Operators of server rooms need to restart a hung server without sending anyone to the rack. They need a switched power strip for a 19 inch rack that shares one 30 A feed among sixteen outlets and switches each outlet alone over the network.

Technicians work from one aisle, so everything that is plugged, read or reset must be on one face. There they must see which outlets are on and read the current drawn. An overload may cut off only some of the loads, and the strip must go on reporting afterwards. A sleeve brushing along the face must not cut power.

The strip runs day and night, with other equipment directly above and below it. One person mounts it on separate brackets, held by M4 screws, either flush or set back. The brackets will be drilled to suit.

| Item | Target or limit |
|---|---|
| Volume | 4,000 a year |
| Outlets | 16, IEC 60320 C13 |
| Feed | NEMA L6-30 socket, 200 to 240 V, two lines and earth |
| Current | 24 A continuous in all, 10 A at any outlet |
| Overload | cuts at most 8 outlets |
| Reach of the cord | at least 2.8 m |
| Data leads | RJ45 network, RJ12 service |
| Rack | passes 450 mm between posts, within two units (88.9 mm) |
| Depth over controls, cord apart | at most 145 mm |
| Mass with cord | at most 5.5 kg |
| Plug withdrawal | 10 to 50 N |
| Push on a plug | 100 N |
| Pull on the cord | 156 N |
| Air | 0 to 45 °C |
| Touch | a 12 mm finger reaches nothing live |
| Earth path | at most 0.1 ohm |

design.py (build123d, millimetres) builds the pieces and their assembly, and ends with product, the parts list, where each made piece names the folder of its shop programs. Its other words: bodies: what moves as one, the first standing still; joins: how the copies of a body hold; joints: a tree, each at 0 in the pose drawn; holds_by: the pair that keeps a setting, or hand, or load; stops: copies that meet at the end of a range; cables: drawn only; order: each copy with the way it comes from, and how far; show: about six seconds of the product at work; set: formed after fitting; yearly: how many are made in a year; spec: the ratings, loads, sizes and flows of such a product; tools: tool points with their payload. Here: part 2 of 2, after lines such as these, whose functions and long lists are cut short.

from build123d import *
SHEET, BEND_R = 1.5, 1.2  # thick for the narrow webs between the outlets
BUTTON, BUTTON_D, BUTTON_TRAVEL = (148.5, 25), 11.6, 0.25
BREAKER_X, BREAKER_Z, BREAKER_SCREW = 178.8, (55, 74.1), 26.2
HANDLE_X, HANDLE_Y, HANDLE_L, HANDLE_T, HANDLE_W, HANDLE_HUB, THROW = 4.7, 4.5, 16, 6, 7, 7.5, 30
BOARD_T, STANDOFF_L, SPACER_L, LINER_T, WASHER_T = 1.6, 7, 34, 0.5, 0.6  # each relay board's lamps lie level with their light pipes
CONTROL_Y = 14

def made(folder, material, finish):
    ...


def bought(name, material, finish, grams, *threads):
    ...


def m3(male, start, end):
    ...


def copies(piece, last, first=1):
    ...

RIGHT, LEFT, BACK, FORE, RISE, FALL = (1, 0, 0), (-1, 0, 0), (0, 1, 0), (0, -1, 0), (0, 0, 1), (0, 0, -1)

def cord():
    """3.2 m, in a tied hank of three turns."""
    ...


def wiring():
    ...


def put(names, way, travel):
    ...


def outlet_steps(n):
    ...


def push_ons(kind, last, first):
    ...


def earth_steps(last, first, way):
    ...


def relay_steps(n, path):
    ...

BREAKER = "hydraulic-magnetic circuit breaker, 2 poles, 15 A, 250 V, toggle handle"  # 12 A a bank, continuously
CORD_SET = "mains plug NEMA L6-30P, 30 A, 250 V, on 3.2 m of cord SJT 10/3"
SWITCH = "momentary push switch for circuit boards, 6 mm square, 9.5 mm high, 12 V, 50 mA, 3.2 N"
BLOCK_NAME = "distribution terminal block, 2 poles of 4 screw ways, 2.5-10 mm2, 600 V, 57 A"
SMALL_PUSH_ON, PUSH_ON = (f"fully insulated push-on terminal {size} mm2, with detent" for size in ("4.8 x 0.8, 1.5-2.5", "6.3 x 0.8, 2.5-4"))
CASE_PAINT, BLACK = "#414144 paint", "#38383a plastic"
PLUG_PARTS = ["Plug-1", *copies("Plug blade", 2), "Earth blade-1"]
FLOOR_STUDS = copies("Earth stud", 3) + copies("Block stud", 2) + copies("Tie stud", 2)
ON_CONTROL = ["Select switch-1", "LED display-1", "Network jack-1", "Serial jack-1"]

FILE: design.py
LIVE = [*[f"Contact-{n}" for n in range(1, 49) if n % 3], *copies("Line bar", 2), *copies("Lead terminal", 16), *copies("Breaker terminal", 8), *copies("Terminal pole", 2),
        *copies("Board terminal", 20), "Push-on terminal-2", *copies("Push-on terminal", 12, 4)]

product = {
    "name": "Switched rack power strip, 2U",
    "yearly": 4000,
    "pieces": {
        "Chassis": made("chassis", "galvanised steel DX51D", CASE_PAINT),

        "Cover": made("cover", "galvanised steel DX51D", CASE_PAINT),
        "Outlet shell": made("outlet_shell", "PA6 V0", BLACK),
        "Outlet cap": made("outlet_cap", "PA6 V0", BLACK),
        "Contact": made("contact", "phosphor bronze", "tin"),
        "Earth bar": made("bus_bar", "copper", "tin") | {"set": True},
        "Line bar": made("bus_bar", "copper", "tin") | {"set": True},
        "Light pipe": made("light_pipe", "PC V0", "clear"),
        "Button": made("button", "PC-ABS V0", "grey plastic"),
        "Handle guard": made("guard", "PC-ABS V0", BLACK),
        "Overlay": made("overlay", "PC", "#464649 plastic"),
        "Insulating sheet": made("liner", "PC V0", "white plastic"),
        "Relay board": made("relay_board", "FR4", "green"),
        "Supply board": made("supply_board", "FR4", "green"),
        "Control board": made("control_board", "FR4", "green"),
        "Breaker": bought(BREAKER, "PBT-GF30 V0", BLACK, 105, *[m3(False, [s * BREAKER_SCREW, SHEET, 0], [s * BREAKER_SCREW, SHEET + 8, 0]) for s in (-1, 1)]),
        "Breaker handle": bought(BREAKER, "PA6 V0", BLACK, 2),
        "Breaker terminal": bought(BREAKER, "brass", "tin", 0.4),
        "Select switch": bought(SWITCH, "pa6", BLACK, 0.25),
        "Switch stem": bought(SWITCH, "pom", BLACK, 0.1),
        "LED display": bought("LED display, two digits 10 mm, green, common cathode, 0.2 W, on long solder pins", "epoxy", "#d4d8d2 plastic", 4),
        "Network jack": bought("RJ45 jack, upright, shielded, 10/100 magnetics, two lamps", "PBT-GF30 V0", "#4a4a4c plastic", 5),
        "Serial jack": bought("RJ12 jack, upright", "PBT-GF30 V0", BLACK, 3),
        "Current transformer": bought("current transformer 30 A, 1000 : 1, for circuit boards", "PBT-GF30 V0", BLACK, 16),
        "Terminal block": bought(BLOCK_NAME, "PA6 V0", "grey plastic", 14),
        "Terminal pole": bought(BLOCK_NAME, "brass", "brass", 14),
        "Lead terminal": bought(SMALL_PUSH_ON, "brass", "tin", 0.7),
        "Lead sleeve": bought(SMALL_PUSH_ON, "PA6 V0", "blue plastic", 0.3),
        "Push-on terminal": bought(PUSH_ON, "brass", "tin", 1),
        "Push-on sleeve": bought(PUSH_ON, "PA6 V0", "yellow plastic", 0.4),
        "Board terminal": bought("board-in crimp terminal, 2-4 mm2, with insulation grip and locking lance, hole 3", "brass", "tin", 0.4),
        "Cable tie": bought("cable tie with screw eye M4, 3.6 wide, nylon", "pa66", "white plastic", 0.8),
        "Earth lug": bought("crimp ring terminal M4, 4-6 mm2", "copper", "tin", 1.5),
        "Strain relief": bought("strain relief bushing, hole 25.4 x 23, round cord 15", "pa6", "black plastic", 6),
        "Plug": bought(CORD_SET, "pa6", "black plastic", 130),
        "Plug blade": bought(CORD_SET, "brass", "brass", 2.5),
        "Earth blade": bought(CORD_SET, "brass", "brass", 4.5),
        "Cover screw": bought("undercut flat head screw M3x6, head 5.5 x 0.85, cross recess", "steel", "blackened steel", 0.4, m3(True, [0, 0, -0.85], [0, 0, -6])),
        "Board screw": {"bought": "ISO7045 M3x6"},
        "Breaker screw": {"bought": "ISO7045 M3x8", "finish": "nickel"},
        "Breaker washer": bought("toothed lock washer DIN6797 M3", "spring steel", "zinc steel", 0.05),
        "Earth washer": bought("toothed lock washer DIN6797 M4", "spring steel", "zinc steel", 0.1),
        "Nut washer": bought("toothed lock washer DIN6797 M4", "spring steel", "zinc steel", 0.1),
        "Nut": {"bought": "ISO4032 M4"},
        "Floor standoff": {"bought": f"STANDOFF M3x{STANDOFF_L}"},
        "Face standoff": {"bought": f"STANDOFF M3x{CONTROL_Y}"},
        "Earth stud": {"bought": "STUD M4x12"},
        "Block stud": {"bought": "STUD M4x12"},
        "Tie stud": {"bought": "STUD M4x12"},
        "Spacer": bought(f"hexagon standoff M3 x {SPACER_L}, male-female", "brass", "nickel", 7, m3(True, [0, 0, 0], [0, 0, -6]), m3(False, [0, 0, SPACER_L], [0, 0, SPACER_L - 8])),
    },
    "bodies": {"case": ["Chassis-1"], "lower handle": ["Breaker handle-1"], "upper handle": ["Breaker handle-2"], "button": ["Button-1", "Switch stem-1"]},  # the button floats 0.5 on the stem
    "joins": [
        *[[c, "Chassis-1", "press"] for c in copies("Floor standoff", 10) + copies("Face standoff", 4) + FLOOR_STUDS + copies("Light pipe", 18)],
        ["Earth stud-4", "Cover-1", "press"],
        *[[c, "Chassis-1", "snap"] for c in copies("Outlet shell", 16) + ["Strain relief-1"]],
        *[[c, "Chassis-1", "glue"] for c in ("Overlay-1", "Insulating sheet-1")],
        *[[f"Outlet cap-{n}", f"Outlet shell-{n}", "snap"] for n in range(1, 17)],
        *[[f"{bar}-{2 - n // 8}", f"Contact-{3 * n + pole}", how] for how, outlets in (("stake", (0, 7, 8, 15)), ("solder", range(16))) for n in outlets for bar, pole in (("Line bar", 2), ("Earth bar", 3))],
        *[[f"Lead terminal-{n + 1}", f"Contact-{3 * n + 1}", "press"] for n in range(16)],  # this and the next: push-on terminals grip by their own spring and latch in the tab's hole
        *[[a, b, "press"] for a, b in zip(copies("Push-on terminal", 12), ["Earth bar-1", "Line bar-1", "Earth bar-2", "Line bar-2"] + copies("Breaker terminal", 8))],
        *[[c, "Control board-1", "solder"] for c in ON_CONTROL],
        *[[f"Current transformer-{n}", f"Relay board-{n}", "solder"] for n in (1, 2)],
        *[[c, board, "solder"] for c, board in zip(copies("Board terminal", 20), 9 * ["Relay board-1"] + 9 * ["Relay board-2"] + 2 * ["Supply board-1"])],
    ],
    "joints": [
        *[{"name": f"{name} breaker", "type": "hinge", "on": "case", "moves": f"{name} handle", "at": [BREAKER_X + HANDLE_X, HANDLE_Y, z], "axis": FALL, "range": [0, 2 * THROW],
           "holds_by": [f"Breaker-{n}", f"Breaker handle-{n}"]} for n, name, z in zip((1, 2), ("lower", "upper"), BREAKER_Z)],
        {"name": "select", "type": "slide", "on": "case", "moves": "button", "at": [BUTTON[0], 0, BUTTON[1]], "axis": BACK, "range": [0, BUTTON_TRAVEL]},
    ],
    "stops": [
        *[{"joint": f"{name} breaker", "at": at, "between": [f"Breaker handle-{n}", f"Breaker-{n}"]} for n, name in ((1, "lower"), (2, "upper")) for at in (0, 2 * THROW)],
        {"joint": "select", "at": BUTTON_TRAVEL, "between": ["Switch stem-1", "Select switch-1"]},
    ],
    "cables": cord() + wiring(),
    "order": [
        {"put": ["Chassis-1"]},
        put(copies("Floor standoff", 10) + FLOOR_STUDS, FALL, 14),
        {"put": ["Insulating sheet-1"], "path": [[0, 0, 18], [-8, 0, 0], [0, 110, 0]]},
        put(copies("Face standoff", 4), FORE, 16),
        *[step for n in range(1, 17) for step in outlet_steps(n)],
        put(copies("Earth bar", 2) + copies("Line bar", 2), BACK, 100),
        {"group": "controls", "steps": [{"put": ["Control board-1"]}, put(ON_CONTROL[1:], FORE, 10), put(["Select switch-1", "Switch stem-1"], FORE, 10), put("Button-1", FORE, 10)]},
        {"put": ["@controls"], "path": [[0, 6, 0], [0, 0, 4], [0, 30, 0], [-4, 0, 0], [0, 0, 90]]},
        {"put": copies("Board screw", 4), "path": [[0, 10, 0], [0, 0, 2], [0, 10, 0], [0, 0, 90]]},
        put("Overlay-1", FORE, 5),
        put(copies("Light pipe", 18), FORE, 10),
        {"group": "supply", "steps": [{"put": ["Supply board-1"]}, put(copies("Board terminal", 20, 19), RISE, 10)]},
        {"put": ["@supply"], "path": [[0, 0, 30], [-5, 0, 0], [0, 0, 70]]},
        put(copies("Board screw", 8, 5), RISE, 10),
        *relay_steps(1, [[0, 0, 1.4], [0, 23.5, 0], [0, 0, 90]]),
        put(copies("Spacer", 6), RISE, 10),
        push_ons("Lead", 16, 9),
        *relay_steps(2, [[0, 0, 1.4], [0, 110, 0]]),
        put(copies("Board screw", 14, 9), RISE, 10),
        push_ons("Lead", 8, 1),
        {"put": copies("Push-on terminal", 4) + copies("Push-on sleeve", 4), "path": [[-8, 0, 0], [0, 10, 0], [0, 0, 2], [0, 90, 0]]},
        put(["Terminal block-1", *copies("Terminal pole", 2), *copies("Cable tie", 2)], RISE, 90),
        put(copies("Nut washer", 8, 5), RISE, 15),
        put(copies("Nut", 8, 5), RISE, 15),
        *[{"put": [f"Breaker-{n}", f"Breaker handle-{n}", *copies("Breaker terminal", 4 * n, 4 * n - 3)], "path": [[0, 3.7, 0], [-2, 0, 0], [0, 24, 0], [0, 0, 50]]} for n in (1, 2)],
        {"put": copies("Handle guard", 2), "path": [[0, -2.2, 0], [5, -12, 0]]},
        put(copies("Breaker washer", 4), FORE, 20),
        put(copies("Breaker screw", 4), FORE, 20),
        push_ons("Push-on", 12, 5),
        put(PLUG_PARTS, RISE, 40),  # comes on its cord, whose free end is threaded through the face
        put("Strain relief-1", FORE, 15),
        *earth_steps(3, 1, RISE),
        {"group": "cover", "steps": [{"put": ["Cover-1"]}, put("Earth stud-4", BACK, 14), *earth_steps(4, 4, FORE)]},
        put("@cover", RISE, 90),
        put(copies("Cover screw", 7), RISE, 10),
        put(copies("Cover screw", 14, 8), BACK, 10),
    ],
    "show": [
        {"move": {"lower breaker": 2 * THROW, "upper breaker": 2 * THROW}, "seconds": 1},
        {"move": {"upper breaker": 0}, "seconds": 1},
        {"move": {"lower breaker": 0}, "seconds": 1},
        {"light": True, "seconds": 1.5},
        {"move": {"select": BUTTON_TRAVEL}, "seconds": 0.7},
        {"move": {"select": 0}, "seconds": 0.7},
    ],
    "spec": {
        "volts": 208, "watts": 15,  # its own draw; it passes on 24 A
        "mates": [["Outlet shell-1", "C13"], ["Network jack-1", "RJ45 jack"], ["Chassis-1", "M4"]],
        "swap": {"pull": FORE, "grip": "Chassis-1", "tools": True},  # unscrewed from the rack and lifted out by its brackets
        "amps": {c: 16 for c in copies("Line bar", 2)},
        "live": {c: 208 for c in LIVE},
        "loads": [{"on": "Outlet shell-4", "newtons": 100, "way": BACK}, {"on": "Outlet shell-4", "newtons": 50, "way": FORE}, {"on": "Strain relief-1", "newtons": 156, "way": FORE}],
    },
}
